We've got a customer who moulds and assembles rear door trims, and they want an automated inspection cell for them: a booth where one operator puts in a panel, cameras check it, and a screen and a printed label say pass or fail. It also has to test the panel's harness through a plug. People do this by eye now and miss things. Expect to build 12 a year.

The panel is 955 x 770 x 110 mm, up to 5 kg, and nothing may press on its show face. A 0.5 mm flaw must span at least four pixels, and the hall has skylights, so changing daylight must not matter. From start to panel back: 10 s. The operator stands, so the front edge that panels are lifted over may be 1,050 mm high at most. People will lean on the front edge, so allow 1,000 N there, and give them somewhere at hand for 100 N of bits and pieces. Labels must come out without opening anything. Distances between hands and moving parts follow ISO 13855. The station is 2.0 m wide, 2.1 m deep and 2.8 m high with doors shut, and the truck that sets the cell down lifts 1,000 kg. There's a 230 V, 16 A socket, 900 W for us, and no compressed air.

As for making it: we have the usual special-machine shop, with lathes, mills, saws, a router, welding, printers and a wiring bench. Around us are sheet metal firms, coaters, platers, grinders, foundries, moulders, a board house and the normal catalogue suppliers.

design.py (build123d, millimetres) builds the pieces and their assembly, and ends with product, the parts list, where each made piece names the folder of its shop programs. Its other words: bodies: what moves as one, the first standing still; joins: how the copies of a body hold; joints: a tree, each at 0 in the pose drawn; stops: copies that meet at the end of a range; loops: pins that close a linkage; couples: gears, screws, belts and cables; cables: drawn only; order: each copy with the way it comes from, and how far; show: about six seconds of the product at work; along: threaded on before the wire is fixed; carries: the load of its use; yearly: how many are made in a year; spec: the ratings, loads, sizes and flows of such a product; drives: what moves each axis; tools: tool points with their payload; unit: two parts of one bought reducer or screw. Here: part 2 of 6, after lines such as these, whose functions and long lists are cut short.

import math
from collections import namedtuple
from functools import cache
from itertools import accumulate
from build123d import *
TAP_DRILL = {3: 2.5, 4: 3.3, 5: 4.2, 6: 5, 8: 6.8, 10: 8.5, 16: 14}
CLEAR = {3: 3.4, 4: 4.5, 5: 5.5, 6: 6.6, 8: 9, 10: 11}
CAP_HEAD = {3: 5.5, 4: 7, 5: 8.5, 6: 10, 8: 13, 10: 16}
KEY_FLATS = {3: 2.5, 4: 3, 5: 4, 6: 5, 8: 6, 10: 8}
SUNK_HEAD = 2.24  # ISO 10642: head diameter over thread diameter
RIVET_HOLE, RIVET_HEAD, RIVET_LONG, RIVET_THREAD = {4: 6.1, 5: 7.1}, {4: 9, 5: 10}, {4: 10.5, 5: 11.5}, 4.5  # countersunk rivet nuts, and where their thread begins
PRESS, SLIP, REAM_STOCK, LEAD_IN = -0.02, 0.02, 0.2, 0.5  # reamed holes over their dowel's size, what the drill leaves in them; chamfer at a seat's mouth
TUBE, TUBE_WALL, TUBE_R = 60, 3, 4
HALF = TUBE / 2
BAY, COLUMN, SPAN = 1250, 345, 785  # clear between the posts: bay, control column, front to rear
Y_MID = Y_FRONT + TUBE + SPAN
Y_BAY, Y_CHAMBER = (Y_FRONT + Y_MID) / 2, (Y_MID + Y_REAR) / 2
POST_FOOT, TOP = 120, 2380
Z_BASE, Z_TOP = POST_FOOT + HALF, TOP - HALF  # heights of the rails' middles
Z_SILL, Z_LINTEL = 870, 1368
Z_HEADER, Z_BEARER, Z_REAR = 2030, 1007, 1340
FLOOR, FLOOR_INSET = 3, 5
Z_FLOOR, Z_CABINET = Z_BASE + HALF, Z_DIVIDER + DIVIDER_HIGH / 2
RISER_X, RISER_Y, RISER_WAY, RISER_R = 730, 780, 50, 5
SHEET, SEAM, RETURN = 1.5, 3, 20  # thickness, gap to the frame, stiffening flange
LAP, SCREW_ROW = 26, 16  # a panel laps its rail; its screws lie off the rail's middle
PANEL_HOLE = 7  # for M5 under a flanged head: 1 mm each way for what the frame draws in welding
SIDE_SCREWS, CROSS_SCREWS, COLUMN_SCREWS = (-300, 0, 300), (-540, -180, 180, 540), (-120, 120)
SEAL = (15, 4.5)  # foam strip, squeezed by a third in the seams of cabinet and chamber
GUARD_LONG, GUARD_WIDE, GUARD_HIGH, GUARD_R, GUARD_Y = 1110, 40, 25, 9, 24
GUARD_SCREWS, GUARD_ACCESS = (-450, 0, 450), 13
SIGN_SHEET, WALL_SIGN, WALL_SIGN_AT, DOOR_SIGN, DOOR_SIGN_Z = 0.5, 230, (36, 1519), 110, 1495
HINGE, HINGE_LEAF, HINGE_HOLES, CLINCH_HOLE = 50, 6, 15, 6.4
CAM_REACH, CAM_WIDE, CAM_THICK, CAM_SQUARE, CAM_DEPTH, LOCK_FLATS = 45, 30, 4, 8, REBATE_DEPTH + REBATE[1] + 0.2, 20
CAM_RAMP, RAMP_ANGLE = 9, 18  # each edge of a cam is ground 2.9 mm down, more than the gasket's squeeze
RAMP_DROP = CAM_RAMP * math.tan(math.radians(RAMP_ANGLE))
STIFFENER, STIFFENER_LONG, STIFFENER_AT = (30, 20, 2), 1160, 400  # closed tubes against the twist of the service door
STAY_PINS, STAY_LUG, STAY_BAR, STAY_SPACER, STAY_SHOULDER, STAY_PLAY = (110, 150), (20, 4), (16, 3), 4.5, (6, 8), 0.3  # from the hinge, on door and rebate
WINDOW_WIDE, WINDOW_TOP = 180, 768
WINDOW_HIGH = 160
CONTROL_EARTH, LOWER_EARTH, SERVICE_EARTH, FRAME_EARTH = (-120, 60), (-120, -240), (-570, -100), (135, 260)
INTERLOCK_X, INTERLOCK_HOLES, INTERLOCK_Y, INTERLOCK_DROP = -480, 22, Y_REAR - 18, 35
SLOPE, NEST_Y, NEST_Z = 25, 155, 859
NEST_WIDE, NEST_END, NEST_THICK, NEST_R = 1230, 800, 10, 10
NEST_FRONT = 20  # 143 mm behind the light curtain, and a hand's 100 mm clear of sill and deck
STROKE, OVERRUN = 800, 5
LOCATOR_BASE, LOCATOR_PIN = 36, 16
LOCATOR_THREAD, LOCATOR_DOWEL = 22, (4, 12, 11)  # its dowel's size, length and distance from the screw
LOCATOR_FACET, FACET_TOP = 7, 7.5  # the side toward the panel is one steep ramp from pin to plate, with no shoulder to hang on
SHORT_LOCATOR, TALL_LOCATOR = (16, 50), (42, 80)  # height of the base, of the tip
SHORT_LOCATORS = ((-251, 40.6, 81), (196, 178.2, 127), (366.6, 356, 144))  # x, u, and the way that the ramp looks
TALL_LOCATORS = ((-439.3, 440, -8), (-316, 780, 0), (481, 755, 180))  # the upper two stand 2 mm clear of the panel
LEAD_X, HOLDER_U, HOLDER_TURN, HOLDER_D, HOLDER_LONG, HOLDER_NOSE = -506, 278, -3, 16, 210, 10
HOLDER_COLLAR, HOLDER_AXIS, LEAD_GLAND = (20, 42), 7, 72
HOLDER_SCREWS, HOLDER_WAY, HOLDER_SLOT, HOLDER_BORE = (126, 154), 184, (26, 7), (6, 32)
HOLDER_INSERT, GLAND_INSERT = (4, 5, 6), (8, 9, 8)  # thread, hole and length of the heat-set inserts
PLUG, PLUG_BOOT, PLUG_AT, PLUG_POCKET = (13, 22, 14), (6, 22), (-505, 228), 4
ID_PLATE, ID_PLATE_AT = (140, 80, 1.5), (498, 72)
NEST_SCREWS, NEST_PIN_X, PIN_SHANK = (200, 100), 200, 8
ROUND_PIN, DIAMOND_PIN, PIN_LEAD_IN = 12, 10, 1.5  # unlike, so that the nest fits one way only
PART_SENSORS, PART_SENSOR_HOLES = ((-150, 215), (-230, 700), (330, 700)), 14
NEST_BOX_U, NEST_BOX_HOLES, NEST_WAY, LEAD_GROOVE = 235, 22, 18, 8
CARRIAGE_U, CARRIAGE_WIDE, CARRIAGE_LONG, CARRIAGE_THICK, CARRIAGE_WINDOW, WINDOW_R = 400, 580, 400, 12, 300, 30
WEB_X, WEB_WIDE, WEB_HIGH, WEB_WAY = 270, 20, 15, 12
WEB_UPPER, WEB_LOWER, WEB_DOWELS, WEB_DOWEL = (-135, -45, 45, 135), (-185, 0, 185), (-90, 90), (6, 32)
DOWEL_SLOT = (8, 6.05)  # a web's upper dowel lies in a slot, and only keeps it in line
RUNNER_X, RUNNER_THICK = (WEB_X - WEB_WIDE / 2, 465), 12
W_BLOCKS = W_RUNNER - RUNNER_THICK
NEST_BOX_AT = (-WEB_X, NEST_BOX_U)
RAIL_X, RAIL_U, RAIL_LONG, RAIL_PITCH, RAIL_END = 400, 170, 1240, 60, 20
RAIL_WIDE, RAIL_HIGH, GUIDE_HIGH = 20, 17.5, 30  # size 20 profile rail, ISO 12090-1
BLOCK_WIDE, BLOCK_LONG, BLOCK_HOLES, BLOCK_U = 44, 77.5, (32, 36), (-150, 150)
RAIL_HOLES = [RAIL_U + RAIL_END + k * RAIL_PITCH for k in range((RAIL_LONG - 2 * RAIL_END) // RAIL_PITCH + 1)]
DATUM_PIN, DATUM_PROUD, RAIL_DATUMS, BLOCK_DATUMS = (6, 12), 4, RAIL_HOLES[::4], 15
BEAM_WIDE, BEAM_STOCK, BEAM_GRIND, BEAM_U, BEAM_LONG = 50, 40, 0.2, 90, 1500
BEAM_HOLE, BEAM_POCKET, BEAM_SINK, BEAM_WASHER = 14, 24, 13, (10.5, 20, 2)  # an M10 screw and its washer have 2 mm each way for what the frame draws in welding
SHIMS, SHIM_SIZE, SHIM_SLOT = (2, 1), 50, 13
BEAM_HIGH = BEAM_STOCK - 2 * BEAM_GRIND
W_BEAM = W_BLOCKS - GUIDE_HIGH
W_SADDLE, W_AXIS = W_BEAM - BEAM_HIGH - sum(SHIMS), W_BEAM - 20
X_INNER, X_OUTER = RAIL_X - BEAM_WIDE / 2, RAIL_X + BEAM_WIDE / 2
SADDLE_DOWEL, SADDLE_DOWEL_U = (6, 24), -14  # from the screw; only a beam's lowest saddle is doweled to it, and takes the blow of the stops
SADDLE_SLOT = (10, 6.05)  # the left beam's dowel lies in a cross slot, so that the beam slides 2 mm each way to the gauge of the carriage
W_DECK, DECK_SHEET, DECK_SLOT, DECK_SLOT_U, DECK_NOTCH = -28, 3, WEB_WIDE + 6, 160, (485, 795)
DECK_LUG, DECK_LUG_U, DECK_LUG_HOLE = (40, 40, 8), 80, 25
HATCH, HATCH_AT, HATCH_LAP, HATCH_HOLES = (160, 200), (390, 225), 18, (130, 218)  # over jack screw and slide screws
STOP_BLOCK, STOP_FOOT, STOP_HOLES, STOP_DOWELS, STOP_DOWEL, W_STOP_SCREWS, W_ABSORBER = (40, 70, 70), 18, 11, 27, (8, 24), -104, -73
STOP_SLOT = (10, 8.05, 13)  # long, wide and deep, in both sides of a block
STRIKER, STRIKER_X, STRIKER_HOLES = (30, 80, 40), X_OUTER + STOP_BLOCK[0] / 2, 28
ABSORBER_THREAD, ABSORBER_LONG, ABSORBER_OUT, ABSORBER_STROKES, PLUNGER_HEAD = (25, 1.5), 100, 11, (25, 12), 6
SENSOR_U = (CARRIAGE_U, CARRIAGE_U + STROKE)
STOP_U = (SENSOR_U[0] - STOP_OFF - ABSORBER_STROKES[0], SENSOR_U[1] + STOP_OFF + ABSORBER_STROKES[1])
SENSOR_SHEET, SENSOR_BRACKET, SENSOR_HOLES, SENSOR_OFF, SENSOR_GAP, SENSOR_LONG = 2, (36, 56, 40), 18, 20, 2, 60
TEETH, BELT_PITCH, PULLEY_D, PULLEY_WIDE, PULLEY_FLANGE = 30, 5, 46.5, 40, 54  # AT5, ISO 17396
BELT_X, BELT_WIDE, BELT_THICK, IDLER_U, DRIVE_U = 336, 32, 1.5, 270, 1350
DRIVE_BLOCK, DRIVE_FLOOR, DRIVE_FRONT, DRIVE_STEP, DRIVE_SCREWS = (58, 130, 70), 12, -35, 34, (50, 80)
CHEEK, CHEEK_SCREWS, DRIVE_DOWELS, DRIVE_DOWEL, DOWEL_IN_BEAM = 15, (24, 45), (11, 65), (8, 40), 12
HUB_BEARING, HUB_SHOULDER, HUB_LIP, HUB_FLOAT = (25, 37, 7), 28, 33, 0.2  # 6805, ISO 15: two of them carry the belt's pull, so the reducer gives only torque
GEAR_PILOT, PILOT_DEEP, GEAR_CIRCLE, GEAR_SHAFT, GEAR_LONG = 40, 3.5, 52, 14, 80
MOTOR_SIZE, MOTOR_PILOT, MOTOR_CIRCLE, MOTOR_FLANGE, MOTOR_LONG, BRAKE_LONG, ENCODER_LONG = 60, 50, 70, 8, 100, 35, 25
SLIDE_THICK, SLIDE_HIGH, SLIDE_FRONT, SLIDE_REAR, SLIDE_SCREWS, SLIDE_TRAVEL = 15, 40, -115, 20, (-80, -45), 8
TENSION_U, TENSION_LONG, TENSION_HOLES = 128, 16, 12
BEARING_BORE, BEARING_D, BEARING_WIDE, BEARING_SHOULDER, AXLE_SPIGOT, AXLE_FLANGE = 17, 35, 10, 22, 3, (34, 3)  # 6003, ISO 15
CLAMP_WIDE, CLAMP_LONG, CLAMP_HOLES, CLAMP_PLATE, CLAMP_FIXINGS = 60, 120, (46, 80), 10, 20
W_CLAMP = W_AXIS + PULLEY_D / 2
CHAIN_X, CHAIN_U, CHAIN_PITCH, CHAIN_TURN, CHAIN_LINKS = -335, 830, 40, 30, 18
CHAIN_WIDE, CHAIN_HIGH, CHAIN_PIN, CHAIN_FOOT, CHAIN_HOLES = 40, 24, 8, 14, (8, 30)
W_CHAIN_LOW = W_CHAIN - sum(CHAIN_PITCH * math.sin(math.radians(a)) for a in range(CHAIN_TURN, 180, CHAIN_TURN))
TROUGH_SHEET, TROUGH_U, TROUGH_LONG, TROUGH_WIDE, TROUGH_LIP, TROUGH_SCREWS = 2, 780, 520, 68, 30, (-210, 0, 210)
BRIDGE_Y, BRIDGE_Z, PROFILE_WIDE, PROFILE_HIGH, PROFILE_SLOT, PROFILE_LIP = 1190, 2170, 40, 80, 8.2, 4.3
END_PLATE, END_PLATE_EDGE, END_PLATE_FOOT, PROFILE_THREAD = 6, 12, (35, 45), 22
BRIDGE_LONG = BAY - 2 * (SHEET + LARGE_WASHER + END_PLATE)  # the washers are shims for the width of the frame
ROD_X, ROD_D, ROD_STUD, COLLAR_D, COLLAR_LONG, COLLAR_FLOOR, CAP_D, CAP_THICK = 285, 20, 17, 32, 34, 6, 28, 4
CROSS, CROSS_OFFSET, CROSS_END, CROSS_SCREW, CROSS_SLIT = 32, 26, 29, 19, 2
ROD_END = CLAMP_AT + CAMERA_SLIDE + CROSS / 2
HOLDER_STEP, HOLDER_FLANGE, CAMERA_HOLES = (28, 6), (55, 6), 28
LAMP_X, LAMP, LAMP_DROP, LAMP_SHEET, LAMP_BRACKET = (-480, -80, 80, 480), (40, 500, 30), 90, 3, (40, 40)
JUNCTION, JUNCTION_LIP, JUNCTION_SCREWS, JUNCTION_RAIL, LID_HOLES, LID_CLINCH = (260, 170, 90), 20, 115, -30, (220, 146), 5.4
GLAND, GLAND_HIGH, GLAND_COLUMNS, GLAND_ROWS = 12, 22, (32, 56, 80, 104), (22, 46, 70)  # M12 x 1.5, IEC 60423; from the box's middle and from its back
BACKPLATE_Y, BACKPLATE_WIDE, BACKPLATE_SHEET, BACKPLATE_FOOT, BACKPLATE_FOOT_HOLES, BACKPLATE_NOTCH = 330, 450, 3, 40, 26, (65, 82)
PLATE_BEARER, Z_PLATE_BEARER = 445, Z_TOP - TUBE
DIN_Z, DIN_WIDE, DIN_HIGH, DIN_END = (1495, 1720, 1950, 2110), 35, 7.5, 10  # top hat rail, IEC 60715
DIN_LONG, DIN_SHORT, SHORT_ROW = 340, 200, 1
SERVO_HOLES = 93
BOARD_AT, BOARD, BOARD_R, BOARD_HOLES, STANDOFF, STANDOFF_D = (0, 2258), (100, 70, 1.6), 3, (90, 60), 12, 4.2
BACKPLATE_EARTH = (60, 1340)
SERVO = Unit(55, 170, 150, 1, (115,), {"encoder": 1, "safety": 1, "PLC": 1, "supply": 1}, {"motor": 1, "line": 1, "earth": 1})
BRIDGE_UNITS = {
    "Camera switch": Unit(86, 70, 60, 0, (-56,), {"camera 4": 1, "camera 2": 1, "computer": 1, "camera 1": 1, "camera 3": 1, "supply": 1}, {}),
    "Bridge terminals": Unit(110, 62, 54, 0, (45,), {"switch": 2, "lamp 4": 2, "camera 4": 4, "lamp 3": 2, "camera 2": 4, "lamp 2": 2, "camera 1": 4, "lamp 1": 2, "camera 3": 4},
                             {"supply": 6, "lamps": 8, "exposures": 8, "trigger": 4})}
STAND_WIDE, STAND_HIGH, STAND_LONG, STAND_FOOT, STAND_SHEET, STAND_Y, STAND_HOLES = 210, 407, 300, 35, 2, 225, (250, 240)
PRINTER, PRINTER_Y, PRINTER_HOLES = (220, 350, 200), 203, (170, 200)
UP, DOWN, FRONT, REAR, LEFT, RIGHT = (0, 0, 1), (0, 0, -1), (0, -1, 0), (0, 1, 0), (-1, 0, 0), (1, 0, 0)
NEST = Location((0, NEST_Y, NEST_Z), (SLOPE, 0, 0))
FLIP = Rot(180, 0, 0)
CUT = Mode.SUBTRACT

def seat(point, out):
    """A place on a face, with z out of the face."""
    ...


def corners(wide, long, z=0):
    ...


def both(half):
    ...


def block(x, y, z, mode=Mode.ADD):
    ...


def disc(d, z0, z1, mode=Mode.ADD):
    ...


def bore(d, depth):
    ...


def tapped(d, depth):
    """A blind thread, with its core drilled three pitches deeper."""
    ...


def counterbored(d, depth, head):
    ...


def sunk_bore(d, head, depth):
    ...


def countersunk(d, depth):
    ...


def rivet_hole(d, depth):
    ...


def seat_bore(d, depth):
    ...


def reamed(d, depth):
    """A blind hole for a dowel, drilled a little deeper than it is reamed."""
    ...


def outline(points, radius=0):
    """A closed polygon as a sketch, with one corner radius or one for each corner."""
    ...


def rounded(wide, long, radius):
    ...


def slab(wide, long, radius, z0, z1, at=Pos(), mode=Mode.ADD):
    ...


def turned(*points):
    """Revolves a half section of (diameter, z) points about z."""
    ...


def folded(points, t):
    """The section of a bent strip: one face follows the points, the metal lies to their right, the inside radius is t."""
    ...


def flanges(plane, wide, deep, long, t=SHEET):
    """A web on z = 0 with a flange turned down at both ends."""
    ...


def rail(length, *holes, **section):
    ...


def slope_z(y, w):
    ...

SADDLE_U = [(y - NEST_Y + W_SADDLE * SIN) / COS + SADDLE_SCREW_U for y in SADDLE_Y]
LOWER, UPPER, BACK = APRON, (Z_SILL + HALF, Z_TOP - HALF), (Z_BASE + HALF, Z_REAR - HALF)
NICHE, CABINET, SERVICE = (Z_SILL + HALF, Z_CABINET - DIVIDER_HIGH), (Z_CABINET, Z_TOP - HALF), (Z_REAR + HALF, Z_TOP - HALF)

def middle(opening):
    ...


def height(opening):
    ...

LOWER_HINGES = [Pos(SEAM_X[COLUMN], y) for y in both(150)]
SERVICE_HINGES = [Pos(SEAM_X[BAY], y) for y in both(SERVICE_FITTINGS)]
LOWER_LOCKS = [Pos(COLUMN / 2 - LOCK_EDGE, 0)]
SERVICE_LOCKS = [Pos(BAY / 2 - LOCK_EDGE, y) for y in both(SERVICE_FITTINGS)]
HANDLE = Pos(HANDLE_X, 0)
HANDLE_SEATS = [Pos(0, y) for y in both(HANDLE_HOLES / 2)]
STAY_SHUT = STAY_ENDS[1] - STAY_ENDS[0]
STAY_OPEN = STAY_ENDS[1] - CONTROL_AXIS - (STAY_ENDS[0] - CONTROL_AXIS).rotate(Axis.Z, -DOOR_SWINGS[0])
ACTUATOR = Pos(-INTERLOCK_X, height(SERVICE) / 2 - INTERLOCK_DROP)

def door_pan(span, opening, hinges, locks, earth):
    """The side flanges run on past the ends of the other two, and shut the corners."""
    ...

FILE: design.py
def make_lower_door():
    with BuildPart() as piece:
        door_pan(COLUMN, LOWER, LOWER_HINGES, LOWER_LOCKS, LOWER_EARTH)
        slab(WINDOW_WIDE, WINDOW_HIGH, 2, -SHEET, 0, Pos(0, WINDOW_TOP - WINDOW_HIGH / 2 - middle(LOWER)), CUT)
    return piece.part


def make_service_door():
    with BuildPart() as piece:
        door_pan(BAY, SERVICE, SERVICE_HINGES, SERVICE_LOCKS, SERVICE_EARTH)
        with Locations(*(ACTUATOR * Pos(x, 0) for x in both(INTERLOCK_HOLES))):
            bore(CLEAR[4], SHEET)
        with Locations(*(HANDLE * hole for hole in HANDLE_SEATS)):
            bore(CLEAR[5], SHEET)
    return piece.part


def make_stiffener():
    return rail(STIFFENER_LONG, wide=STIFFENER[0], high=STIFFENER[1], wall=STIFFENER[2])


def make_stay_lug():
    with BuildPart() as piece:
        block(both(STAY_LUG[0] / 2), both(STAY_LUG[0] / 2), (-STAY_LUG[1], 0))
        Hole(5 / 2)
    return piece.part


def make_door_stay():
    """It turns on the control door; the end of its slot meets the screw on the rebate before the stop button can meet the post."""
    way, slot = STAY_SHOULDER[0] + STAY_PLAY, (round(STAY_SHUT.length) - 5, round(STAY_OPEN.length - STAY_PLAY / 2, 1))
    with BuildPart() as piece:
        with BuildSketch():
            with Locations((slot[1] / 2, 0)):
                SlotCenterToCenter(slot[1], STAY_BAR[0])
            with Locations((middle(slot), 0)):
                SlotCenterToCenter(height(slot), way, mode=CUT)
            Circle(way / 2, mode=CUT)
        extrude(amount=STAY_BAR[1])
    return piece.part


def cam_blank():
    with BuildPart() as piece:
        slab(CAM_REACH + CAM_WIDE / 2, CAM_WIDE, 6, -CAM_THICK, 0, Pos((CAM_REACH - CAM_WIDE / 2) / 2, 0))
        slab(CAM_SQUARE + 0.3, CAM_SQUARE + 0.3, 0.5, -CAM_THICK, 0, mode=CUT)
    return piece.part


def make_lock_cam():
    with BuildPart() as piece:
        add(cam_blank())
        for edge in both(CAM_WIDE / 2):
            ramp = outline([(edge - math.copysign(CAM_RAMP, edge), 0), (edge, -RAMP_DROP), (edge, 0)])
            extrude(Plane.YZ * ramp, CAM_REACH, both=True, mode=CUT)
    return piece.part


def make_sill_guard():
    return rail(GUARD_LONG, (5, [seat((x, 0, -GUARD_HIGH / 2), DOWN) for x in GUARD_SCREWS]), wide=GUARD_WIDE, high=GUARD_HIGH, radius=GUARD_R)


def sign(wide, high, thick, radius):
    with BuildPart() as piece:
        slab(wide, high, radius, 0, thick)
    return piece.part


# Signs and identity plate are cut blank; their print is left off
def make_wall_sign():
    return sign(WALL_SIGN, WALL_SIGN, SIGN_SHEET, 4)


def make_door_sign():
    return sign(DOOR_SIGN, DOOR_SIGN, SIGN_SHEET, 4)


def make_identity_plate():
    return sign(*ID_PLATE, 10)


DECK_FRONT, DECK_REAR = TUBE + 5 + DECK_SHEET, Y_MID + HALF + DECK_SHEET
DECK_FRONT_HOLES = [NEST * Pos(x, DECK_LUG_U, W_DECK) for x in both(BAY / 2 - DECK_LUG_HOLE)]
DECK_REAR_HOLES = [seat((x, DECK_REAR, Z_BEARER + SCREW_ROW), REAR) for x in CROSS_SCREWS]
HATCH_PLACE = NEST * Pos(*HATCH_AT, W_DECK)


def make_deck():
    """Covers rails, belt, idler and chain in the bay. Its two slots lie beside them, so what falls through lands in the floor pan."""
    section = [(DECK_FRONT, Z_SILL - HALF), (DECK_FRONT, slope_z(DECK_FRONT, W_DECK)), (DECK_REAR, slope_z(DECK_REAR, W_DECK)), (DECK_REAR, Z_BEARER + HALF - LAP)]
    notch = (WEB_X - DECK_SLOT / 2, DECK_NOTCH[0])
    with BuildPart() as piece:
        extrude(Plane.YZ * folded(section, DECK_SHEET), NEST_WIDE / 2, both=True)
        for side in both(1):
            slab(DECK_SLOT, 2 * STROKE, 10, -200, 0, NEST * Pos(side * WEB_X, DECK_SLOT_U + STROKE), CUT)
            slab(height(notch), 2 * STROKE, 10, -200, 0, NEST * Pos(side * middle(notch), DECK_NOTCH[1] + STROKE), CUT)
            block([side * x for x in notch], (DECK_REAR - DECK_SHEET, DECK_REAR), (0, TOP), CUT)
        slab(*HATCH, 10, -DECK_SHEET, 0, HATCH_PLACE, CUT)
        with Locations(*(HATCH_PLACE * hole for hole in corners(*HATCH_HOLES))):
            bore(CLINCH_HOLE, DECK_SHEET)
        with Locations(*DECK_FRONT_HOLES, *DECK_REAR_HOLES):
            bore(PANEL_HOLE, DECK_SHEET)
    return piece.part


def make_hatch():
    with BuildPart() as piece:
        slab(HATCH[0] + 2 * HATCH_LAP, HATCH[1] + 2 * HATCH_LAP, 6, 0, SHEET)
        with Locations(*corners(*HATCH_HOLES)):
            Hole(CLEAR[5] / 2)
    return piece.part


# ================================================================ the shuttle: its pieces lie as the nest's x, u, w
BEAM_DOWEL_Y, BEAM_DOWEL_DEEP = SADDLE_U[0] + SADDLE_DOWEL_U - BEAM_U, SADDLE_DOWEL[1] / 2


def saddle_slot():
    with BuildSketch(Plane.XY.offset(-BEAM_HIGH)) as sketch:
        with Locations((0, BEAM_DOWEL_Y)):
            SlotOverall(*SADDLE_SLOT)
    return sketch.sketch.face()


def beam(outward, side_threads, side_dowels=(), datums=(), slot=None):
    """A rail beam with its top on z = 0 and its front end on y = 0; side_threads: (size, depth, side, u, w); side_dowels: (hole diameter, side, u, w)."""
    on_side = lambda side, u, w: seat((side * BEAM_WIDE / 2, u - BEAM_U, w - W_BEAM), (side, 0, 0))
    stop_threads = [(8, 14, outward, u + du, W_STOP_SCREWS) for u in STOP_U for du in both(STOP_HOLES)]
    stop_dowels = [(STOP_DOWEL[0] + PRESS, outward, u + du, W_STOP_SCREWS) for u in STOP_U for du in both(STOP_DOWELS)]
    with BuildPart() as piece:
        block(both(BEAM_WIDE / 2), (0, BEAM_LONG), (-BEAM_HIGH, 0))
        with Locations(*((0, u - BEAM_U) for u in RAIL_HOLES)):
            tapped(5, 12)
        with Locations(*((0, u - BEAM_U) for u in SADDLE_U)):
            bore(BEAM_HOLE, BEAM_HIGH)
            bore(BEAM_POCKET, BEAM_SINK)
        if slot:
            extrude(slot, BEAM_DOWEL_DEEP, mode=CUT)
        else:
            with Locations(Pos(0, BEAM_DOWEL_Y, -BEAM_HIGH) * FLIP):
                bore(SADDLE_DOWEL[0] + SLIP, BEAM_DOWEL_DEEP)
        for u in datums:
            with Locations((-(RAIL_WIDE + DATUM_PIN[0]) / 2, u - BEAM_U)):
                bore(DATUM_PIN[0] + PRESS, DATUM_PIN[1] - DATUM_PROUD)
        for d, depth, *place in (*stop_threads, *side_threads):
            with Locations(on_side(*place)):
                tapped(d, depth)
        for d, *place in (*stop_dowels, *side_dowels):
            with Locations(on_side(*place)):
                bore(d, DOWEL_IN_BEAM + 1)
    return piece.part


def make_left_beam():
    return beam(-1, [(5, 10, 1, TROUGH_U + TROUGH_LONG / 2 + du, W_AXIS) for du in TROUGH_SCREWS], slot=saddle_slot())


def make_right_beam():
    sensors = [(5, 10, 1, u + du, W_STOP_SCREWS) for u in SENSOR_U for du in both(SENSOR_HOLES)]
    drive = [(8, 19, -1, DRIVE_U + du, W_AXIS) for du in DRIVE_SCREWS] + [(8, 15, -1, IDLER_U + du, W_AXIS) for du in SLIDE_SCREWS]
    tension = [(6, 12, -1, TENSION_U, W_AXIS + dw) for dw in both(TENSION_HOLES)]
    return beam(1, sensors + drive + tension, [(DRIVE_DOWEL[0] + SLIP, -1, DRIVE_U + DRIVE_DOWELS[1], W_AXIS + dw) for dw in both(DRIVE_DOWELS[0])], RAIL_DATUMS)


def chain_turns(step):
    """The bend at each pin of the energy chain, after so many steps of two pitches."""
    return [CHAIN_TURN * (step < k <= step + 180 // CHAIN_TURN) for k in range(CHAIN_LINKS)]


def chain_pins():
    pins = [Pos(CHAIN_X, CHAIN_U, W_CHAIN_LOW)]
    for turn in chain_turns(0):
        pins[-1] *= Rot(turn, 0, 0)
        pins.append(pins[-1] * Pos(0, CHAIN_PITCH))
    return pins


CHAIN_PINS = chain_pins()
TOW_U = round(CHAIN_PINS[-1].position.Y) - CHAIN_HOLES[1]
# on a runner, from its rail's middle line
BLOCK_PLACES = [Pos(0, u) for u in BLOCK_U]
BLOCK_SCREWS = [place * hole for place in BLOCK_PLACES for hole in corners(*BLOCK_HOLES)]
BLOCK_PINS = [place * Pos(-(BLOCK_WIDE + DATUM_PIN[0]) / 2, u) for place in BLOCK_PLACES for u in both(BLOCK_DATUMS)]
BELT_BLOCK = Pos(BELT_X - RAIL_X, 0)
CLAMP_SCREWS = [BELT_BLOCK * hole for hole in corners(*CLAMP_HOLES)]
BELT_BLOCK_SCREWS = [Pos(0, u) for u in both(CLAMP_FIXINGS)]
STRIKER_SCREWS = [Pos(0, u) for u in both(STRIKER_HOLES)]
TOW_SCREWS = [Pos(CHAIN_X + RAIL_X + x, TOW_U - CARRIAGE_U) for x in both(CHAIN_HOLES[0])]
NEST_HOLES, WAY_U = corners(2 * NEST_SCREWS[0], 2 * NEST_SCREWS[1]), NEST_BOX_U - CARRIAGE_U
M5_SINK, M6_SINK = 5.5, 6.5  # depth of the counterbores in carriage and runners


def along_web(us):
    return [Pos(0, u) for u in us]


def dowel_slot():
    with BuildSketch() as sketch:
        with Locations((0, WEB_DOWELS[1])):
            SlotOverall(*DOWEL_SLOT, rotation=90)
    return sketch.face()


def runner_plan(side):
    return Pos(side * (middle(RUNNER_X) - RAIL_X), 0) * rounded(height(RUNNER_X), CARRIAGE_LONG, NEST_R / 2)


def runner(side):
    """What both runners have; side: 1 on the right."""
    extrude(runner_plan(side), -RUNNER_THICK)
    with Locations(*BLOCK_SCREWS):
        counterbored(5, RUNNER_THICK, M5_SINK)
    with Locations((side * (STRIKER_X - RAIL_X), 0)):
        bore(STOP_DOWEL[0] + PRESS, RUNNER_THICK)
        with Locations(*STRIKER_SCREWS):
            counterbored(6, RUNNER_THICK, M6_SINK)
    with Locations((side * (WEB_X - RAIL_X), 0)):
        with Locations(*along_web(WEB_LOWER)):
            bore(CLEAR[6], RUNNER_THICK)
        with Locations((0, WEB_DOWELS[0])):
            bore(WEB_DOWEL[0] + SLIP, RUNNER_THICK)
    extrude(Pos(side * (WEB_X - RAIL_X), 0) * dowel_slot(), -RUNNER_THICK, mode=CUT)


def make_left_runner():
    with BuildPart() as piece:
        runner(-1)
        with Locations(*TOW_SCREWS):
            bore(5, RUNNER_THICK)
        with Locations((RAIL_X - WEB_X, WAY_U)):
            bore(WEB_WAY, RUNNER_THICK)
    return piece.part


def make_right_runner():
    with BuildPart() as piece:
        runner(1)
        with Locations(*BLOCK_PINS):
            bore(DATUM_PIN[0] + PRESS, RUNNER_THICK)
        with Locations(*CLAMP_SCREWS):
            counterbored(5, RUNNER_THICK, M5_SINK)
        with Locations(BELT_BLOCK), Locations(*BELT_BLOCK_SCREWS):
            counterbored(6, RUNNER_THICK, M6_SINK)
    return piece.part


def make_web():
    with BuildPart() as piece:
        block(both(WEB_WIDE / 2), both(CARRIAGE_LONG / 2), (-WEB_HIGH, 0))
        for d, us in ((6, WEB_UPPER + WEB_LOWER), (WEB_DOWEL[0] + PRESS, WEB_DOWELS), (WEB_WAY, (WAY_U,))):
            with Locations(*along_web(us)):
                bore(d, WEB_HIGH)
    return piece.part


def make_carriage():
    """The right web's dowels locate it; the left one's have play, so that the rails set the gauge."""
    with BuildPart() as piece:
        slab(CARRIAGE_WIDE, CARRIAGE_LONG, NEST_R, -CARRIAGE_THICK, 0)
        slab(CARRIAGE_WINDOW, CARRIAGE_WINDOW, WINDOW_R, -CARRIAGE_THICK, 0, mode=CUT)
        with Locations(*((x, u) for x in both(WEB_X) for u in WEB_UPPER)):
            counterbored(6, CARRIAGE_THICK, M6_SINK)
        with Locations(*((-WEB_X, u) for u in WEB_DOWELS)):
            bore(CLEAR[WEB_DOWEL[0]], CARRIAGE_THICK)
        with Locations((WEB_X, WEB_DOWELS[0])):
            bore(WEB_DOWEL[0] + SLIP, CARRIAGE_THICK)
        extrude(Pos(WEB_X, 0) * dowel_slot(), -CARRIAGE_THICK, mode=CUT)
        with Locations(*NEST_HOLES):
            bore(8, CARRIAGE_THICK)
        with Locations(*((x, 0) for x in both(NEST_PIN_X))):
            bore(PIN_SHANK, CARRIAGE_THICK)
        with Locations((-WEB_X, WAY_U)):
            bore(NEST_WAY, CARRIAGE_THICK)
            block((-CARRIAGE_WIDE, 0), both(LEAD_GROOVE / 2), (-LEAD_GROOVE, 0), CUT)
    return piece.part


NEST_M4 = [*(Pos(x + dx, u) for x, u in PART_SENSORS for dx in both(PART_SENSOR_HOLES)), *(Pos(NEST_BOX_AT[0] + dx, NEST_BOX_AT[1]) for dx in both(NEST_BOX_HOLES))]
LOCATORS = [Location((x, u), turn) for x, u, turn in SHORT_LOCATORS + TALL_LOCATORS]
LOCATOR_SCREWS = [Pos(*locator_place.position) * Pos(0, 0, -NEST_THICK) * FLIP for locator_place in LOCATORS]
LOCATOR_DOWELS = [locator_place * Pos(-LOCATOR_DOWEL[2], 0) for locator_place in LOCATORS]
HOLDER = Location((LEAD_X, HOLDER_U), HOLDER_TURN)
HOLDER_SEATS = [HOLDER * Pos(0, u, -NEST_THICK) * FLIP for u in HOLDER_SCREWS]
PLUG_PLAY, PLUG_R = 0.5, 4


def lead_slot():
    with BuildSketch() as sketch:
        with Locations((0, HOLDER_WAY)):
            SlotOverall(*HOLDER_SLOT, rotation=90)
    return sketch.face()


def nest_plan():
    return Pos(0, (NEST_FRONT + NEST_END) / 2) * rounded(NEST_WIDE, NEST_END - NEST_FRONT, NEST_R)


def make_nest_plate():
    with BuildPart() as piece:
        extrude(nest_plan(), -NEST_THICK)
        slab(PLUG[0] + PLUG_PLAY, PLUG[1] + PLUG_PLAY, PLUG_R, -PLUG_POCKET, 0, Pos(*PLUG_AT), CUT)
        with Locations(*(Pos(0, CARRIAGE_U) * hole for hole in NEST_HOLES), *LOCATOR_SCREWS):
            countersunk(8, NEST_THICK)
        with Locations(*HOLDER_SEATS):
            countersunk(4, NEST_THICK)
        for x, d in zip(both(NEST_PIN_X), (ROUND_PIN, DIAMOND_PIN)):
            with Locations(Pos(x, CARRIAGE_U, -NEST_THICK) * FLIP):
                sunk_bore(d + SLIP, d + 2 * PIN_LEAD_IN, NEST_THICK)
        with Locations(*LOCATOR_DOWELS):
            bore(LOCATOR_DOWEL[0] + PRESS, NEST_THICK)
        with Locations(*NEST_M4):
            bore(4, NEST_THICK)
        with Locations(NEST_BOX_AT):
            bore(NEST_WAY, NEST_THICK)
        extrude(HOLDER * lead_slot(), -NEST_THICK, mode=CUT)
    return piece.part


PIN_PLAY, PIN_PRESS, PIN_HIGH, PIN_DEEP = 0.02, PIN_SHANK + 0.03, 9, 10
DIAMOND, DIAMOND_FOOT = ((-3.5, 0), (0, -6.3), (3.5, 0), (0, 6.3)), 1  # lands of 1.5 leave it 0.12 each way along x


def pin_section(size):
    head = size - PIN_PLAY
    return ((0, -PIN_DEEP), (PIN_PRESS - 1, -PIN_DEEP), (PIN_PRESS, -PIN_DEEP + 1), (PIN_PRESS, 0), (head, 0), (head, PIN_HIGH - 3), (head - 2, PIN_HIGH), (0, PIN_HIGH))


def make_round_pin():
    with BuildPart() as piece:
        turned(*pin_section(ROUND_PIN))
    return piece.part


def make_diamond_pin():
    """Relieved along x, so that it only clocks the nest; its round foot stays within the hole's lead-in."""
    with BuildPart() as piece:
        turned(*pin_section(DIAMOND_PIN))
        with BuildSketch(Plane.XY.offset(DIAMOND_FOOT)):
            Circle(DIAMOND_PIN)
            Polygon(*DIAMOND, align=None, mode=CUT)
        extrude(amount=PIN_HIGH - DIAMOND_FOOT, mode=CUT)
    return piece.part


def locator_section(base, tip):
    return ((0, 0), (LOCATOR_BASE - 1, 0), (LOCATOR_BASE, 0.5), (LOCATOR_BASE, base), (LOCATOR_PIN + 4, base + 12), (LOCATOR_PIN, base + 16), (LOCATOR_PIN, tip - 8), (LOCATOR_PIN / 2, tip), (0, tip))


def facet_foot(tip):
    return FACET_TOP + (tip - 8) * math.tan(math.radians(LOCATOR_FACET))


def locator(base, tip):
    """The panel lies against its side +x."""
    with BuildPart() as piece:
        turned(*locator_section(base, tip))
        with Locations(Location((facet_foot(tip), 0, 0), (0, -LOCATOR_FACET, 0))):
            block((0, LOCATOR_BASE), both(LOCATOR_BASE), both(2 * tip), CUT)
        with Locations(FLIP):
            tapped(8, LOCATOR_THREAD)
            with Locations((-LOCATOR_DOWEL[2], 0)):
                bore(LOCATOR_DOWEL[0] + 0.1, LOCATOR_DOWEL[1] / 2 + 1)
    return piece.part


def make_short_locator():
    return locator(*SHORT_LOCATOR)


def make_tall_locator():
    return locator(*TALL_LOCATOR)


HOLDER_MOUTH = seat((0, HOLDER_LONG, HOLDER_AXIS), REAR)


def make_lead_holder():
    """The pale barrel at the nest's left edge, from which the test lead comes; it tapers and sinks into the plate toward the plug."""
    with BuildPart() as piece:
        with Locations(HOLDER_MOUTH):
            disc(HOLDER_COLLAR[0], -HOLDER_COLLAR[1], 0)
        fillet(piece.edges().filter_by(GeomType.CIRCLE), 1.5)
        for d, u, w in ((HOLDER_NOSE, 0, 0), (HOLDER_D, HOLDER_LONG - HOLDER_COLLAR[1], HOLDER_AXIS)):
            with BuildSketch(Plane((0, u, w), DOWN, REAR)):
                Circle(d / 2)
        loft()
        fillet(piece.edges().sort_by(Axis.Y)[0], 3)
        block(both(HOLDER_D), (0, HOLDER_LONG), (-HOLDER_D, 0), CUT)
        with Locations(HOLDER_MOUTH):
            bore(GLAND_INSERT[1], GLAND_INSERT[2] + 1)
            bore(*HOLDER_BORE)
        with Locations(*(Pos(0, u) * FLIP for u in HOLDER_SCREWS)):
            bore(HOLDER_INSERT[1], HOLDER_INSERT[2] + 2)
        extrude(lead_slot(), HOLDER_AXIS, mode=CUT)
    return piece.part


def make_striker():
    with BuildPart() as piece:
        block(both(STRIKER[0] / 2), both(STRIKER[1] / 2), (-STRIKER[2], 0))
        bore(STOP_DOWEL[0] + SLIP, STOP_DOWEL[1] / 2 + 1)
        with Locations(*STRIKER_SCREWS):
            tapped(6, 14)
    return piece.part


ABSORBER_SEAT = seat((0, STOP_BLOCK[1] / 2, W_ABSORBER - W_STOP_SCREWS), REAR)


def stop_slot(side):
    with BuildSketch(Plane((side * STOP_BLOCK[0] / 2, -STOP_DOWELS, 0), REAR, (side, 0, 0))) as sketch:
        SlotOverall(*STOP_SLOT[:2])
    return sketch.sketch.face()


def make_stop_block():
    """Its shock absorber looks to +y; z = 0 is the height of its screws and dowels. The dowel in the round hole takes the blow, the one in the slot its moment."""
    with BuildPart() as piece:
        block(both(STOP_BLOCK[0] / 2), both(STOP_BLOCK[1] / 2), (-STOP_FOOT, STOP_BLOCK[2] - STOP_FOOT))
        for d, us in ((CLEAR[8], both(STOP_HOLES)), (STOP_DOWEL[0] + SLIP, (STOP_DOWELS,))):
            with Locations(*(seat((STOP_BLOCK[0] / 2, u, 0), RIGHT) for u in us)):
                bore(d, STOP_BLOCK[0])
        for side in both(1):
            extrude(stop_slot(side), -STOP_SLOT[2], mode=CUT)
        with Locations(ABSORBER_SEAT):
            bore(ABSORBER_THREAD[0], STOP_BLOCK[1])
    return piece.part


SENSOR_SHELF = 12 - SENSOR_BRACKET[2]


def make_sensor_bracket():
    with BuildPart() as piece:
        extrude(Plane.XZ * folded([(SENSOR_BRACKET[0], SENSOR_SHELF), (0, SENSOR_SHELF), (0, 12)], SENSOR_SHEET), SENSOR_BRACKET[1] / 2, both=True)
        with Locations(*(seat((SENSOR_SHEET, u, 0), RIGHT) for u in both(SENSOR_HOLES))):
            bore(CLEAR[5], SENSOR_SHEET)
        with Locations((SENSOR_OFF, 0, SENSOR_SHELF + SENSOR_SHEET)):
            bore(12.5, SENSOR_SHEET)
    return piece.part


GEAR_HOLES = [Rot(0, 0, 45 + 90 * k) * Pos(GEAR_CIRCLE / 2, 0) for k in range(4)]
MOTOR_HOLES = [Rot(0, 0, 45 + 90 * k) * Pos(MOTOR_CIRCLE / 2, 0) for k in range(4)]
DRIVE_PINS = [Pos(x, DRIVE_DOWELS[1]) for x in both(DRIVE_DOWELS[0])]
CHEEK_HOLES = [Pos(x, CHEEK_SCREWS[1]) for x in both(CHEEK_SCREWS[0])]
HUB_SEAT, DOWEL_IN_BLOCK = HUB_BEARING[1] + SLIP, DRIVE_DOWEL[1] - CHEEK - DOWEL_IN_BEAM

def make_drive_block():
    """The reducer's face lies on z = 0, the cheek on the top of the boss."""
    with BuildPart() as piece:
        block(both(DRIVE_BLOCK[2] / 2), (DRIVE_FRONT, DRIVE_FRONT + DRIVE_BLOCK[1]), (0, DRIVE_BLOCK[0]))
        block(both(DRIVE_BLOCK[2]), (DRIVE_FRONT, DRIVE_STEP), (DRIVE_FLOOR, DRIVE_BLOCK[0]), CUT)
        with Locations(FLIP):
            seat_bore(GEAR_PILOT + SLIP, PILOT_DEEP)
            bore(HUB_LIP, DRIVE_FLOOR)
        with Locations((0, 0, DRIVE_FLOOR)):
            seat_bore(HUB_SEAT, HUB_BEARING[2])
            with Locations(*GEAR_HOLES):
                countersunk(5, DRIVE_FLOOR)
        with Locations((0, 0, DRIVE_BLOCK[0])):
            with Locations(*((0, u) for u in DRIVE_SCREWS)):
                bore(CLEAR[8], DRIVE_BLOCK[0])
            with Locations(*DRIVE_PINS):
                reamed(DRIVE_DOWEL[0] + PRESS, DOWEL_IN_BLOCK)
            with Locations(*CHEEK_HOLES):
                tapped(6, 12)
    return piece.part


def make_bearing_cheek():
    """It holds the pulley's second bearing; z = 0 lies on the drive block, its top on the beam."""
    with BuildPart() as piece:
        block(both(DRIVE_BLOCK[2] / 2), (DRIVE_FRONT, DRIVE_FRONT + DRIVE_BLOCK[1]), (0, CHEEK))
        with Locations(FLIP):
            seat_bore(HUB_SEAT, HUB_BEARING[2] + HUB_FLOAT)
            bore(HUB_LIP, CHEEK)
        with Locations((0, 0, CHEEK)):
            with Locations(*((0, u) for u in DRIVE_SCREWS)):
                bore(CLEAR[8], CHEEK)
            with Locations(*DRIVE_PINS):
                bore(DRIVE_DOWEL[0] + SLIP, CHEEK)
            with Locations(*CHEEK_HOLES):
                countersunk(6, CHEEK)
    return piece.part


SPIGOT_SEAT = AXLE_SPIGOT + 0.5


def make_idler_slide():
    """The idler's side lies on z = 0."""
    with BuildPart() as piece:
        block(both(SLIDE_HIGH / 2), (SLIDE_FRONT, SLIDE_REAR), (-SLIDE_THICK, 0))
        with BuildSketch():
            with Locations(*((0, u) for u in SLIDE_SCREWS)):
                SlotCenterToCenter(SLIDE_TRAVEL, CLEAR[8], rotation=90)
        extrude(amount=-SLIDE_THICK, mode=CUT)
        bore(BEARING_BORE, SPIGOT_SEAT)
        bore(10, SLIDE_THICK)
        with Locations(seat((0, SLIDE_FRONT, -SLIDE_THICK / 2), FRONT)):
            tapped(6, 18)
    return piece.part


def make_tension_block():
    with BuildPart() as piece:
        block(both(SLIDE_HIGH / 2), both(TENSION_LONG / 2), (-SLIDE_THICK, 0))
        with Locations(*((x, 0) for x in both(TENSION_HOLES))):
            bore(CLEAR[6], SLIDE_THICK)
        with Locations(seat((0, -TENSION_LONG / 2, -SLIDE_THICK / 2), FRONT)):
            bore(CLEAR[6], TENSION_LONG)
    return piece.part


IDLER_RIM, IDLER_WAY, IDLER_LEAD_IN, AXLE_WASHER = 2.5, 31, 0.4, 7
IDLER_SEAT = BEARING_D - 0.02  # N7
AXLE_COLLAR = X_INNER - SLIDE_THICK - BELT_X - PULLEY_WIDE / 2
AXLE_SEAT, AXLE_END, AXLE_BORE = BEARING_BORE - 0.01, AXLE_COLLAR + PULLEY_WIDE - 0.3, 10.5


def make_idler():
    with BuildPart() as piece:
        disc(PULLEY_FLANGE, 0, PULLEY_WIDE)
        disc(PULLEY_FLANGE, IDLER_RIM, PULLEY_WIDE - IDLER_RIM, CUT)
        disc(PULLEY_D, 0, PULLEY_WIDE)
        disc(IDLER_WAY, 0, PULLEY_WIDE, CUT)
        with Locations(FLIP, (0, 0, PULLEY_WIDE)):
            bore(IDLER_SEAT, BEARING_WIDE)
            Cone(IDLER_SEAT / 2, IDLER_SEAT / 2 + IDLER_LEAD_IN, IDLER_LEAD_IN, align=(Align.CENTER, Align.CENTER, Align.MAX), mode=CUT)
    return piece.part


SPIGOT_D = BEARING_BORE - 0.03
AXLE_SECTION = ((AXLE_BORE, -AXLE_SPIGOT), (SPIGOT_D - 1, -AXLE_SPIGOT), (SPIGOT_D, 0.5 - AXLE_SPIGOT), (SPIGOT_D, 0), (AXLE_FLANGE[0], 0), AXLE_FLANGE, (BEARING_SHOULDER, AXLE_FLANGE[1]),
                (BEARING_SHOULDER, AXLE_COLLAR), (AXLE_SEAT, AXLE_COLLAR), (AXLE_SEAT, AXLE_END - 0.5), (AXLE_SEAT - 1, AXLE_END), (AXLE_BORE, AXLE_END))


def make_idler_axle():
    with BuildPart() as piece:
        turned(*AXLE_SECTION)
    return piece.part


SPACER_D, SPACER_BORE, SPACER_LONG = BEARING_SHOULDER, BEARING_BORE + 0.25, PULLEY_WIDE - 2 * BEARING_WIDE


def make_idler_spacer():
    with BuildPart() as piece:
        disc(SPACER_D, 0, SPACER_LONG)
        Hole(SPACER_BORE / 2)
    return piece.part


CLAMP_HIGH, BELT_WAY = W_BLOCKS - W_CLAMP, BELT_WIDE + 1


def make_belt_block():
    with BuildPart() as piece:
        block(both(CLAMP_WIDE / 2), both(CLAMP_LONG / 2), (0, CLAMP_HIGH))
        block(both(BELT_WAY / 2), both(CLAMP_LONG), (0, BELT_THICK), CUT)
        with Locations(*corners(*CLAMP_HOLES)):
            Hole(CLEAR[5] / 2)
        with Locations((0, 0, CLAMP_HIGH)), Locations(*BELT_BLOCK_SCREWS):
            tapped(6, 14)
    return piece.part


TROUGH_FLOOR = round(W_CHAIN_LOW - CHAIN_FOOT - W_AXIS, 2)


def make_chain_trough():
    low = TROUGH_FLOOR - TROUGH_SHEET
    with BuildPart() as piece:
        extrude(Plane.XZ * folded([(TROUGH_WIDE, low + TROUGH_LIP), (TROUGH_WIDE, low), (0, low), (0, 15)], TROUGH_SHEET), TROUGH_LONG / 2, both=True)
        with Locations(*(seat((TROUGH_SHEET, u, 0), RIGHT) for u in TROUGH_SCREWS)):
            bore(CLEAR[5], TROUGH_SHEET)
        with Locations(*((CHAIN_X + X_INNER + x, CHAIN_U - CHAIN_HOLES[1] - TROUGH_U - TROUGH_LONG / 2, TROUGH_FLOOR) for x in both(CHAIN_HOLES[0]))):
            bore(CLEAR[5], TROUGH_SHEET)
    return piece.part


# ================================================================ the camera bridge
PROFILE_CORES = both(PROFILE_WIDE / 2)
SLOT_WAY = ((PROFILE_SLOT / 2, 0), (PROFILE_SLOT / 2, PROFILE_LIP), (10, PROFILE_LIP), (10, 6.8), (4.6, 12.2))  # across, deep
PROFILE_CELL = (22, 14)


def profile_points():
    """The outline of the 40 x 80 profile with its six 8 mm T-slots."""
    points, (a, b) = [], (PROFILE_WIDE / 2, PROFILE_HIGH / 2)
    for turn, face, end, slots in ((0, a, b, PROFILE_CORES), (90, b, a, (0,)), (180, a, b, PROFILE_CORES), (270, b, a, (0,))):
        side = [(face, 1.5 - end)]
        for at in slots:
            side += [(face - deep, at - across) for across, deep in SLOT_WAY] + [(face - deep, at + across) for across, deep in SLOT_WAY[::-1]]
        points += [Vector(*p).rotate(Axis.Z, turn) for p in (*side, (face, end - 1.5))]
    return [(round(p.X, 2), round(p.Y, 2)) for p in points]


def make_bridge_profile():
    with BuildPart() as piece:
        with BuildSketch(Plane.YZ):
            Polygon(*profile_points(), align=None)
            Rectangle(*PROFILE_CELL, mode=CUT)
            with Locations(*((0, z) for z in PROFILE_CORES)):
                Circle(TAP_DRILL[8] / 2, mode=CUT)
        extrude(amount=BRIDGE_LONG / 2, both=True)
        with Locations(*(seat((k * BRIDGE_LONG / 2, 0, z), (k, 0, 0)) for k in both(1) for z in PROFILE_CORES)):
            bore(8, PROFILE_THREAD)
    return piece.part


END_PLATE_HOLES = [(Y_CHAMBER + y - BRIDGE_Y, Z_TOP - SCREW_ROW - BRIDGE_Z) for y in SIDE_SCREWS[:2]]


def core_places(side):
    """The sloping profile's two cores, on an end plate."""
    return [Rot(0, 0, side * SLOPE) * Pos(0, y) for y in PROFILE_CORES]


def end_plate(side):
    """The profile's side lies on z = 0; side: 1 on the left wall, where its x runs to the rear."""
    (front, top), (rear, _) = END_PLATE_HOLES
    edge, (toe, foot) = END_PLATE_EDGE, END_PLATE_FOOT
    with BuildPart() as piece:
        shape = [(front - edge, top + edge), (front - edge, top - 2 * edge), (-toe, -foot), (toe, -foot), (rear + edge, top - 2 * edge), (rear + edge, top + edge)]
        extrude(outline([(side * x, y) for x, y in shape], 8), -END_PLATE)
        with Locations(*((side * x, y) for x, y in END_PLATE_HOLES)):
            bore(CLEAR[5] + 0.5, END_PLATE)
        with Locations(*(core * Pos(0, 0, -END_PLATE) * FLIP for core in core_places(side))):
            countersunk(8, END_PLATE)
    return piece.part


def make_left_end_plate():
    return end_plate(1)


def make_right_end_plate():
    return end_plate(-1)


ROD_RELIEF = (6, 3)  # diameter and length of the thread's undercut
ROD_LONG, ROD_THREAD = ROD_END - COLLAR_FLOOR, 16
TOMMY_HOLE, TOMMY_AT = 6.5, ROD_LONG - 32  # for the bar that tightens the rod in its slot nut
ROD_SECTION = ((0, -ROD_STUD), (6.4, -ROD_STUD), (8, 0.8 - ROD_STUD), (8, -ROD_RELIEF[1]), (ROD_RELIEF[0], -ROD_RELIEF[1]), (ROD_RELIEF[0], 0), (ROD_D - 1, 0), (ROD_D, 0.5),
               (ROD_D, ROD_LONG - 0.5), (ROD_D - 1, ROD_LONG), (0, ROD_LONG))


def make_camera_rod():
    with BuildPart() as piece:
        turned(*ROD_SECTION)
        with Locations((0, 0, ROD_LONG)):
            tapped(8, ROD_THREAD)
        with Locations(seat((ROD_D / 2, 0, TOMMY_AT), RIGHT)):
            bore(TOMMY_HOLE, ROD_D)
    return piece.part


ROD_SEAT, COLLAR_EDGE = ROD_D + 0.05, 0.5


def make_rod_collar():
    with BuildPart() as piece:
        disc(COLLAR_D, 0, COLLAR_LONG)
        disc(ROD_SEAT, COLLAR_FLOOR, COLLAR_LONG, CUT)
        rims = piece.edges().filter_by(GeomType.CIRCLE).group_by(Axis.Z)
        chamfer(rims[0] + rims[-1], COLLAR_EDGE)
        Hole(CLEAR[8] / 2)
    return piece.part


def make_rod_cap():
    with BuildPart() as piece:
        disc(CAP_D, 0, CAP_THICK)
        Hole(CLEAR[8] / 2)
    return piece.part


CROSS_MOUTHS = [seat((0, y, 0), (0, y, 0)) for y in both(CROSS / 2)] + [seat((x, 0, -CROSS_OFFSET), (x, 0, 0)) for x in both(CROSS / 2)]
CROSS_SEATS = [seat((CROSS / 2, 0, CROSS_SCREW), RIGHT), seat((0, -CROSS / 2, -CROSS_OFFSET - CROSS_SCREW), FRONT)]


def make_cross_clamp():
    """The rod runs along y through the origin, the camera's stub along x below it; a screw draws each slit shut."""
    low = -CROSS_OFFSET - CROSS_END
    with BuildPart() as piece:
        block(both(CROSS / 2), both(CROSS / 2), (low, CROSS_END))
        with Locations(*CROSS_MOUTHS):
            seat_bore(ROD_SEAT, CROSS)
        block(both(CROSS_SLIT / 2), both(CROSS), (0, CROSS_END), CUT)
        block(both(CROSS), both(CROSS_SLIT / 2), (low, -CROSS_OFFSET), CUT)
        with Locations(*CROSS_SEATS):
            bore(CLEAR[6], CROSS / 2)
            bore(6, CROSS)
    return piece.part


STUB_LONG, HOLDER_FACE = CROSS + 0.2, HOLDER_STEP[1] + HOLDER_FLANGE[1]
HOLDER_SECTION = ((0, -STUB_LONG), (ROD_D - 1, -STUB_LONG), (ROD_D, 0.5 - STUB_LONG), (ROD_D, 0), (HOLDER_STEP[0], 0), HOLDER_STEP, (HOLDER_FLANGE[0], HOLDER_STEP[1]), (HOLDER_FLANGE[0], HOLDER_FACE), (0, HOLDER_FACE))


def make_camera_holder():
    with BuildPart() as piece:
        turned(*HOLDER_SECTION)
        with Locations(*corners(CAMERA_HOLES, CAMERA_HOLES, HOLDER_FACE)):
            bore(CLEAR[4], HOLDER_FLANGE[1])
        with Locations(Pos(0, 0, -STUB_LONG) * FLIP):
            tapped(8, ROD_THREAD)
    return piece.part


LAMP_NUT = LAMP_BRACKET[0] - 16


def make_lamp_bracket():
    """The lamp hangs on the face x = 0; the top leg points the other way."""
    with BuildPart() as piece:
        extrude(Plane.XZ * folded([(0, -LAMP_DROP - 14), (0, 0), (LAMP_BRACKET[0], 0)], LAMP_SHEET), LAMP_BRACKET[1] / 2, both=True)
        with Locations((LAMP_NUT, 0)):
            bore(CLEAR[8], LAMP_SHEET)
        with Locations(seat((0, 0, -LAMP_DROP), LEFT)):
            bore(CLEAR[6], LAMP_SHEET)
    return piece.part


def gland_seat(side, column, row):
    return seat((side * GLAND_COLUMNS[column], JUNCTION[1] / 2, GLAND_ROWS[row]), REAR)


# (unit, circuit): its gland in the top of the junction box
GLANDS = {**{("Camera switch", f"camera {k}"): gland_seat(-1, column, 0) for column, k in enumerate((3, 1, 2, 4))}, ("Camera switch", "computer"): gland_seat(-1, 2, 1),
          **{("Bridge terminals", f"lamp {k}"): gland_seat(1, column, 0) for column, k in enumerate((4, 3, 2, 1))},
          **{("Bridge terminals", f"camera {k}"): gland_seat(1, column, 1) for column, k in enumerate((4, 2, 1, 3))},
          **{("Bridge terminals", circuit): gland_seat(1, column, 2) for column, circuit in enumerate(BRIDGE_UNITS["Bridge terminals"].bottom)}}
JUNCTION_RAIL_SEATS = [Pos(x, JUNCTION_RAIL, SHEET) for x in both(DIN_SHORT / 2 - DIN_END)]
LID_SEATS = corners(*LID_HOLES, JUNCTION[2])


def make_junction_box():
    """A channel with two lips for the cover; its back lies on z = 0."""
    (wide, high, deep), lip = JUNCTION, JUNCTION[1] / 2 - JUNCTION_LIP
    with BuildPart() as piece:
        section = folded([(lip, deep), (high / 2, deep), (high / 2, 0), (-high / 2, 0), (-high / 2, deep), (-lip, deep)], SHEET)
        extrude(Plane.YZ * section, wide / 2, both=True)
        for d, places in ((GLAND + 0.3, GLANDS.values()), (CLINCH_HOLE, JUNCTION_RAIL_SEATS), (LID_CLINCH, LID_SEATS), (CLEAR[8], [Pos(x, 0, SHEET) for x in both(JUNCTION_SCREWS)])):
            with Locations(*places):
                bore(d, SHEET)
    return piece.part


def make_junction_cover():
    """Its two flanges shut the ends of the box."""
    with BuildPart() as piece:
        flanges(Plane.XZ, JUNCTION[0] + 4 * SHEET, JUNCTION[2], JUNCTION[1])
        with Locations(*corners(*LID_HOLES)):
            bore(CLEAR[4] + 0.5, SHEET)
    return piece.part


# ================================================================ inside the column
Z_BACKPLATE = Z_CABINET + FLOOR


def on_backplate(x, z, out=0):
    return Pos(x, z - Z_BACKPLATE, out)


DIN_SPANS = [(-DIN_LONG / 2, (DIN_SHORT if row == SHORT_ROW else DIN_LONG) - DIN_LONG / 2) for row in range(len(DIN_Z))]
DIN_SEATS = [on_backplate(middle(span) + x, z) for span, z in zip(DIN_SPANS, DIN_Z) for x in both(height(span) / 2 - DIN_END)]
SERVO_AT = on_backplate(SERVO.places[0], DIN_Z[SERVO.row])
SERVO_SEATS = [SERVO_AT * Pos(0, y) for y in both(SERVO_HOLES)]
BOARD_SEATS = [on_backplate(*BOARD_AT) * hole for hole in corners(*BOARD_HOLES)]
BACKPLATE_SEATS = [*(on_backplate(x, Z_PLATE_BEARER) for x in COLUMN_SCREWS), *(seat((x, BACKPLATE_SHEET, -BACKPLATE_FOOT_HOLES), REAR) for x in COLUMN_SCREWS)]


def make_backplate():
    """The cables pass to the rear through the notches beside its foot."""
    t = BACKPLATE_SHEET
    with BuildPart() as piece:
        extrude(Plane.YZ * folded([(0, -BACKPLATE_FOOT), (0, 0), (Z_PLATE_BEARER + HALF / 2 - Z_BACKPLATE, 0)], t), BACKPLATE_WIDE / 2, both=True)
        for x in both(BACKPLATE_WIDE / 2):
            slab(2 * BACKPLATE_NOTCH[0], 2 * BACKPLATE_NOTCH[1], RISER_R, -BACKPLATE_FOOT, 0, Pos(x, 0), CUT)
        with Locations(*DIN_SEATS, *SERVO_SEATS):
            rivet_hole(5, t)
        for d, places in ((STANDOFF_D, BOARD_SEATS), (PANEL_HOLE, BACKPLATE_SEATS), (6, [on_backplate(*BACKPLATE_EARTH)])):
            with Locations(*places):
                bore(d, t)
    return piece.part


def make_strobe_board():
    with BuildPart() as piece:
        slab(BOARD[0], BOARD[1], BOARD_R, 0, BOARD[2])
        with Locations(*corners(*BOARD_HOLES)):
            Hole(3.2 / 2)
    return piece.part


def make_printer_leg():
    half, t = STAND_WIDE / 2, STAND_SHEET
    with BuildPart() as piece:
        extrude(Plane.XZ * folded([(-half - STAND_FOOT, t), (-half, t), (-half, STAND_HIGH), (STAND_FOOT - half, STAND_HIGH)], t), STAND_LONG / 2, both=True)
        with Locations(*corners(*STAND_HOLES, t)[:2], *corners(*PRINTER_HOLES, STAND_HIGH)[:2]):
            bore(CLEAR[5], t)
    return piece.part


# ================================================================ standard parts
def socket(flats, top, depth):
    with BuildSketch(Plane.XY.offset(top)) as sketch:
        RegularPolygon(flats / 2, 6, major_radius=False)
    extrude(sketch.sketch, -depth, mode=CUT)


def shank(d, length):
    tip = min(0.12 * d, 0.6)
    return (0, -length), (d - 2 * tip, -length), (d, tip - length)


@cache
def cap_screw(d, length):  # ISO 4762
    with BuildPart() as piece:
        turned(*shank(d, length), (d, 0), (CAP_HEAD[d], 0), (CAP_HEAD[d], 0.9 * d), (0.9 * CAP_HEAD[d], d), (0, d))
        socket(KEY_FLATS[d], d, 0.55 * d)
    return piece.part


@cache
def button_screw(d, length):  # ISO 7380
    head, high = {4: 7.6, 5: 9.5, 6: 10.5, 8: 14}[d], 0.55 * d
    with BuildPart() as piece:
        turned(*shank(d, length), (d, 0), (head, 0), (head, 0.15 * high), (0.9 * head, 0.4 * high), (0.48 * head, high), (0, high))
        socket(0.6 * d, high, 0.6 * high)
    return piece.part


@cache
def panel_screw(length):  # ISO 7380-2 M5; the teeth under its flange are left out
    with BuildPart() as piece:
        turned(*shank(5, length), (5, 0), (11.8, 0), (11.8, 1), (8.5, 1), (4.6, 2.75), (0, 2.75))
        socket(3, 2.75, 1.65)
    return piece.part


@cache
def rivet_nut(d):
    """As it is set in a 3 mm wall, with its head flush at z = 0."""
    hole, head, fold = RIVET_HOLE[d], RIVET_HEAD[d], RIVET_HOLE[d] + 2.4
    with BuildPart() as piece:
        turned((d + 0.6, 0), (head, 0), (hole, (hole - head) / 2), (hole, -TUBE_WALL), (fold, -TUBE_WALL), (fold, -RIVET_THREAD), (hole, -RIVET_THREAD), (hole, -RIVET_LONG[d]),
               (d, -RIVET_LONG[d]), (d, -RIVET_THREAD), (d + 0.6, -RIVET_THREAD))
    return piece.part


@cache
def sunk_screw(d, length):  # ISO 10642
    with BuildPart() as piece:
        turned(*shank(d, length), (d, -0.62 * d), (SUNK_HEAD * d, 0), (0, 0))
        socket(0.6 * d, 0, 0.44 * d)
    return piece.part


@cache
def dowel(d, length):  # ISO 2338
    with BuildPart() as piece:
        turned((0, 0), (0.8 * d, 0), (d, 0.1 * d), (d, length - 0.1 * d), (0.8 * d, length), (0, length))
    return piece.part


def make_shoulder_screw():  # ISO 7379
    d, long = STAY_SHOULDER
    with BuildPart() as piece:
        turned(*shank(5, 9.5), (5, 0), (d, 0), (d, long), (10, long), (10, long + 4.5), (0, long + 4.5))
        socket(3, long + 4.5, 2.5)
    return piece.part


def nut(d, flats, high):
    with BuildPart() as piece:
        with BuildSketch():
            RegularPolygon(flats / 2, 6, major_radius=False)
            Circle(d / 2, mode=CUT)
        extrude(amount=high)
    return piece.part


def lock_nut(d, flats, high, top):  # ISO 10511
    with BuildPart() as piece:
        add(nut(d, flats, high))
        turned((d, high), (flats - 0.5, high), (0.8 * flats, top), (d, top))
    return piece.part


def edge_guard(sheet):
    """Lines the riser's opening in a sheet whose top lies on z = 0."""
    with BuildPart() as piece:
        slab(RISER_WAY, RISER_WAY, RISER_R, -sheet, 0)
        for z in (0, -sheet - 1):
            slab(RISER_WAY + 3, RISER_WAY + 3, RISER_R + 1.5, z, z + 1)
        slab(RISER_WAY - 3, RISER_WAY - 3, RISER_R - 1.5, -sheet - 1, 1, mode=CUT)
    return piece.part


def ring(inside, outside, high):
    with BuildPart() as piece:
        disc(outside, 0, high)
        Hole(inside / 2)
    return piece.part


def slotted_shim(thick):
    """Its slot opens downhill, so it slides in round the slackened screw and hangs on it."""
    with BuildPart() as piece:
        with BuildSketch():
            RectangleRounded(SHIM_SIZE, SHIM_SIZE, 3)
            with Locations((0, -SHIM_SIZE / 2)):
                SlotCenterToCenter(SHIM_SIZE, SHIM_SLOT, rotation=90, mode=CUT)
        extrude(amount=thick)
    return piece.part


def foam_strip(long):
    """Unsqueezed, with its sticky face on x = 0."""
    with BuildPart() as piece:
        block((0, SEAL[1]), both(long / 2), both(SEAL[0] / 2))
    return piece.part
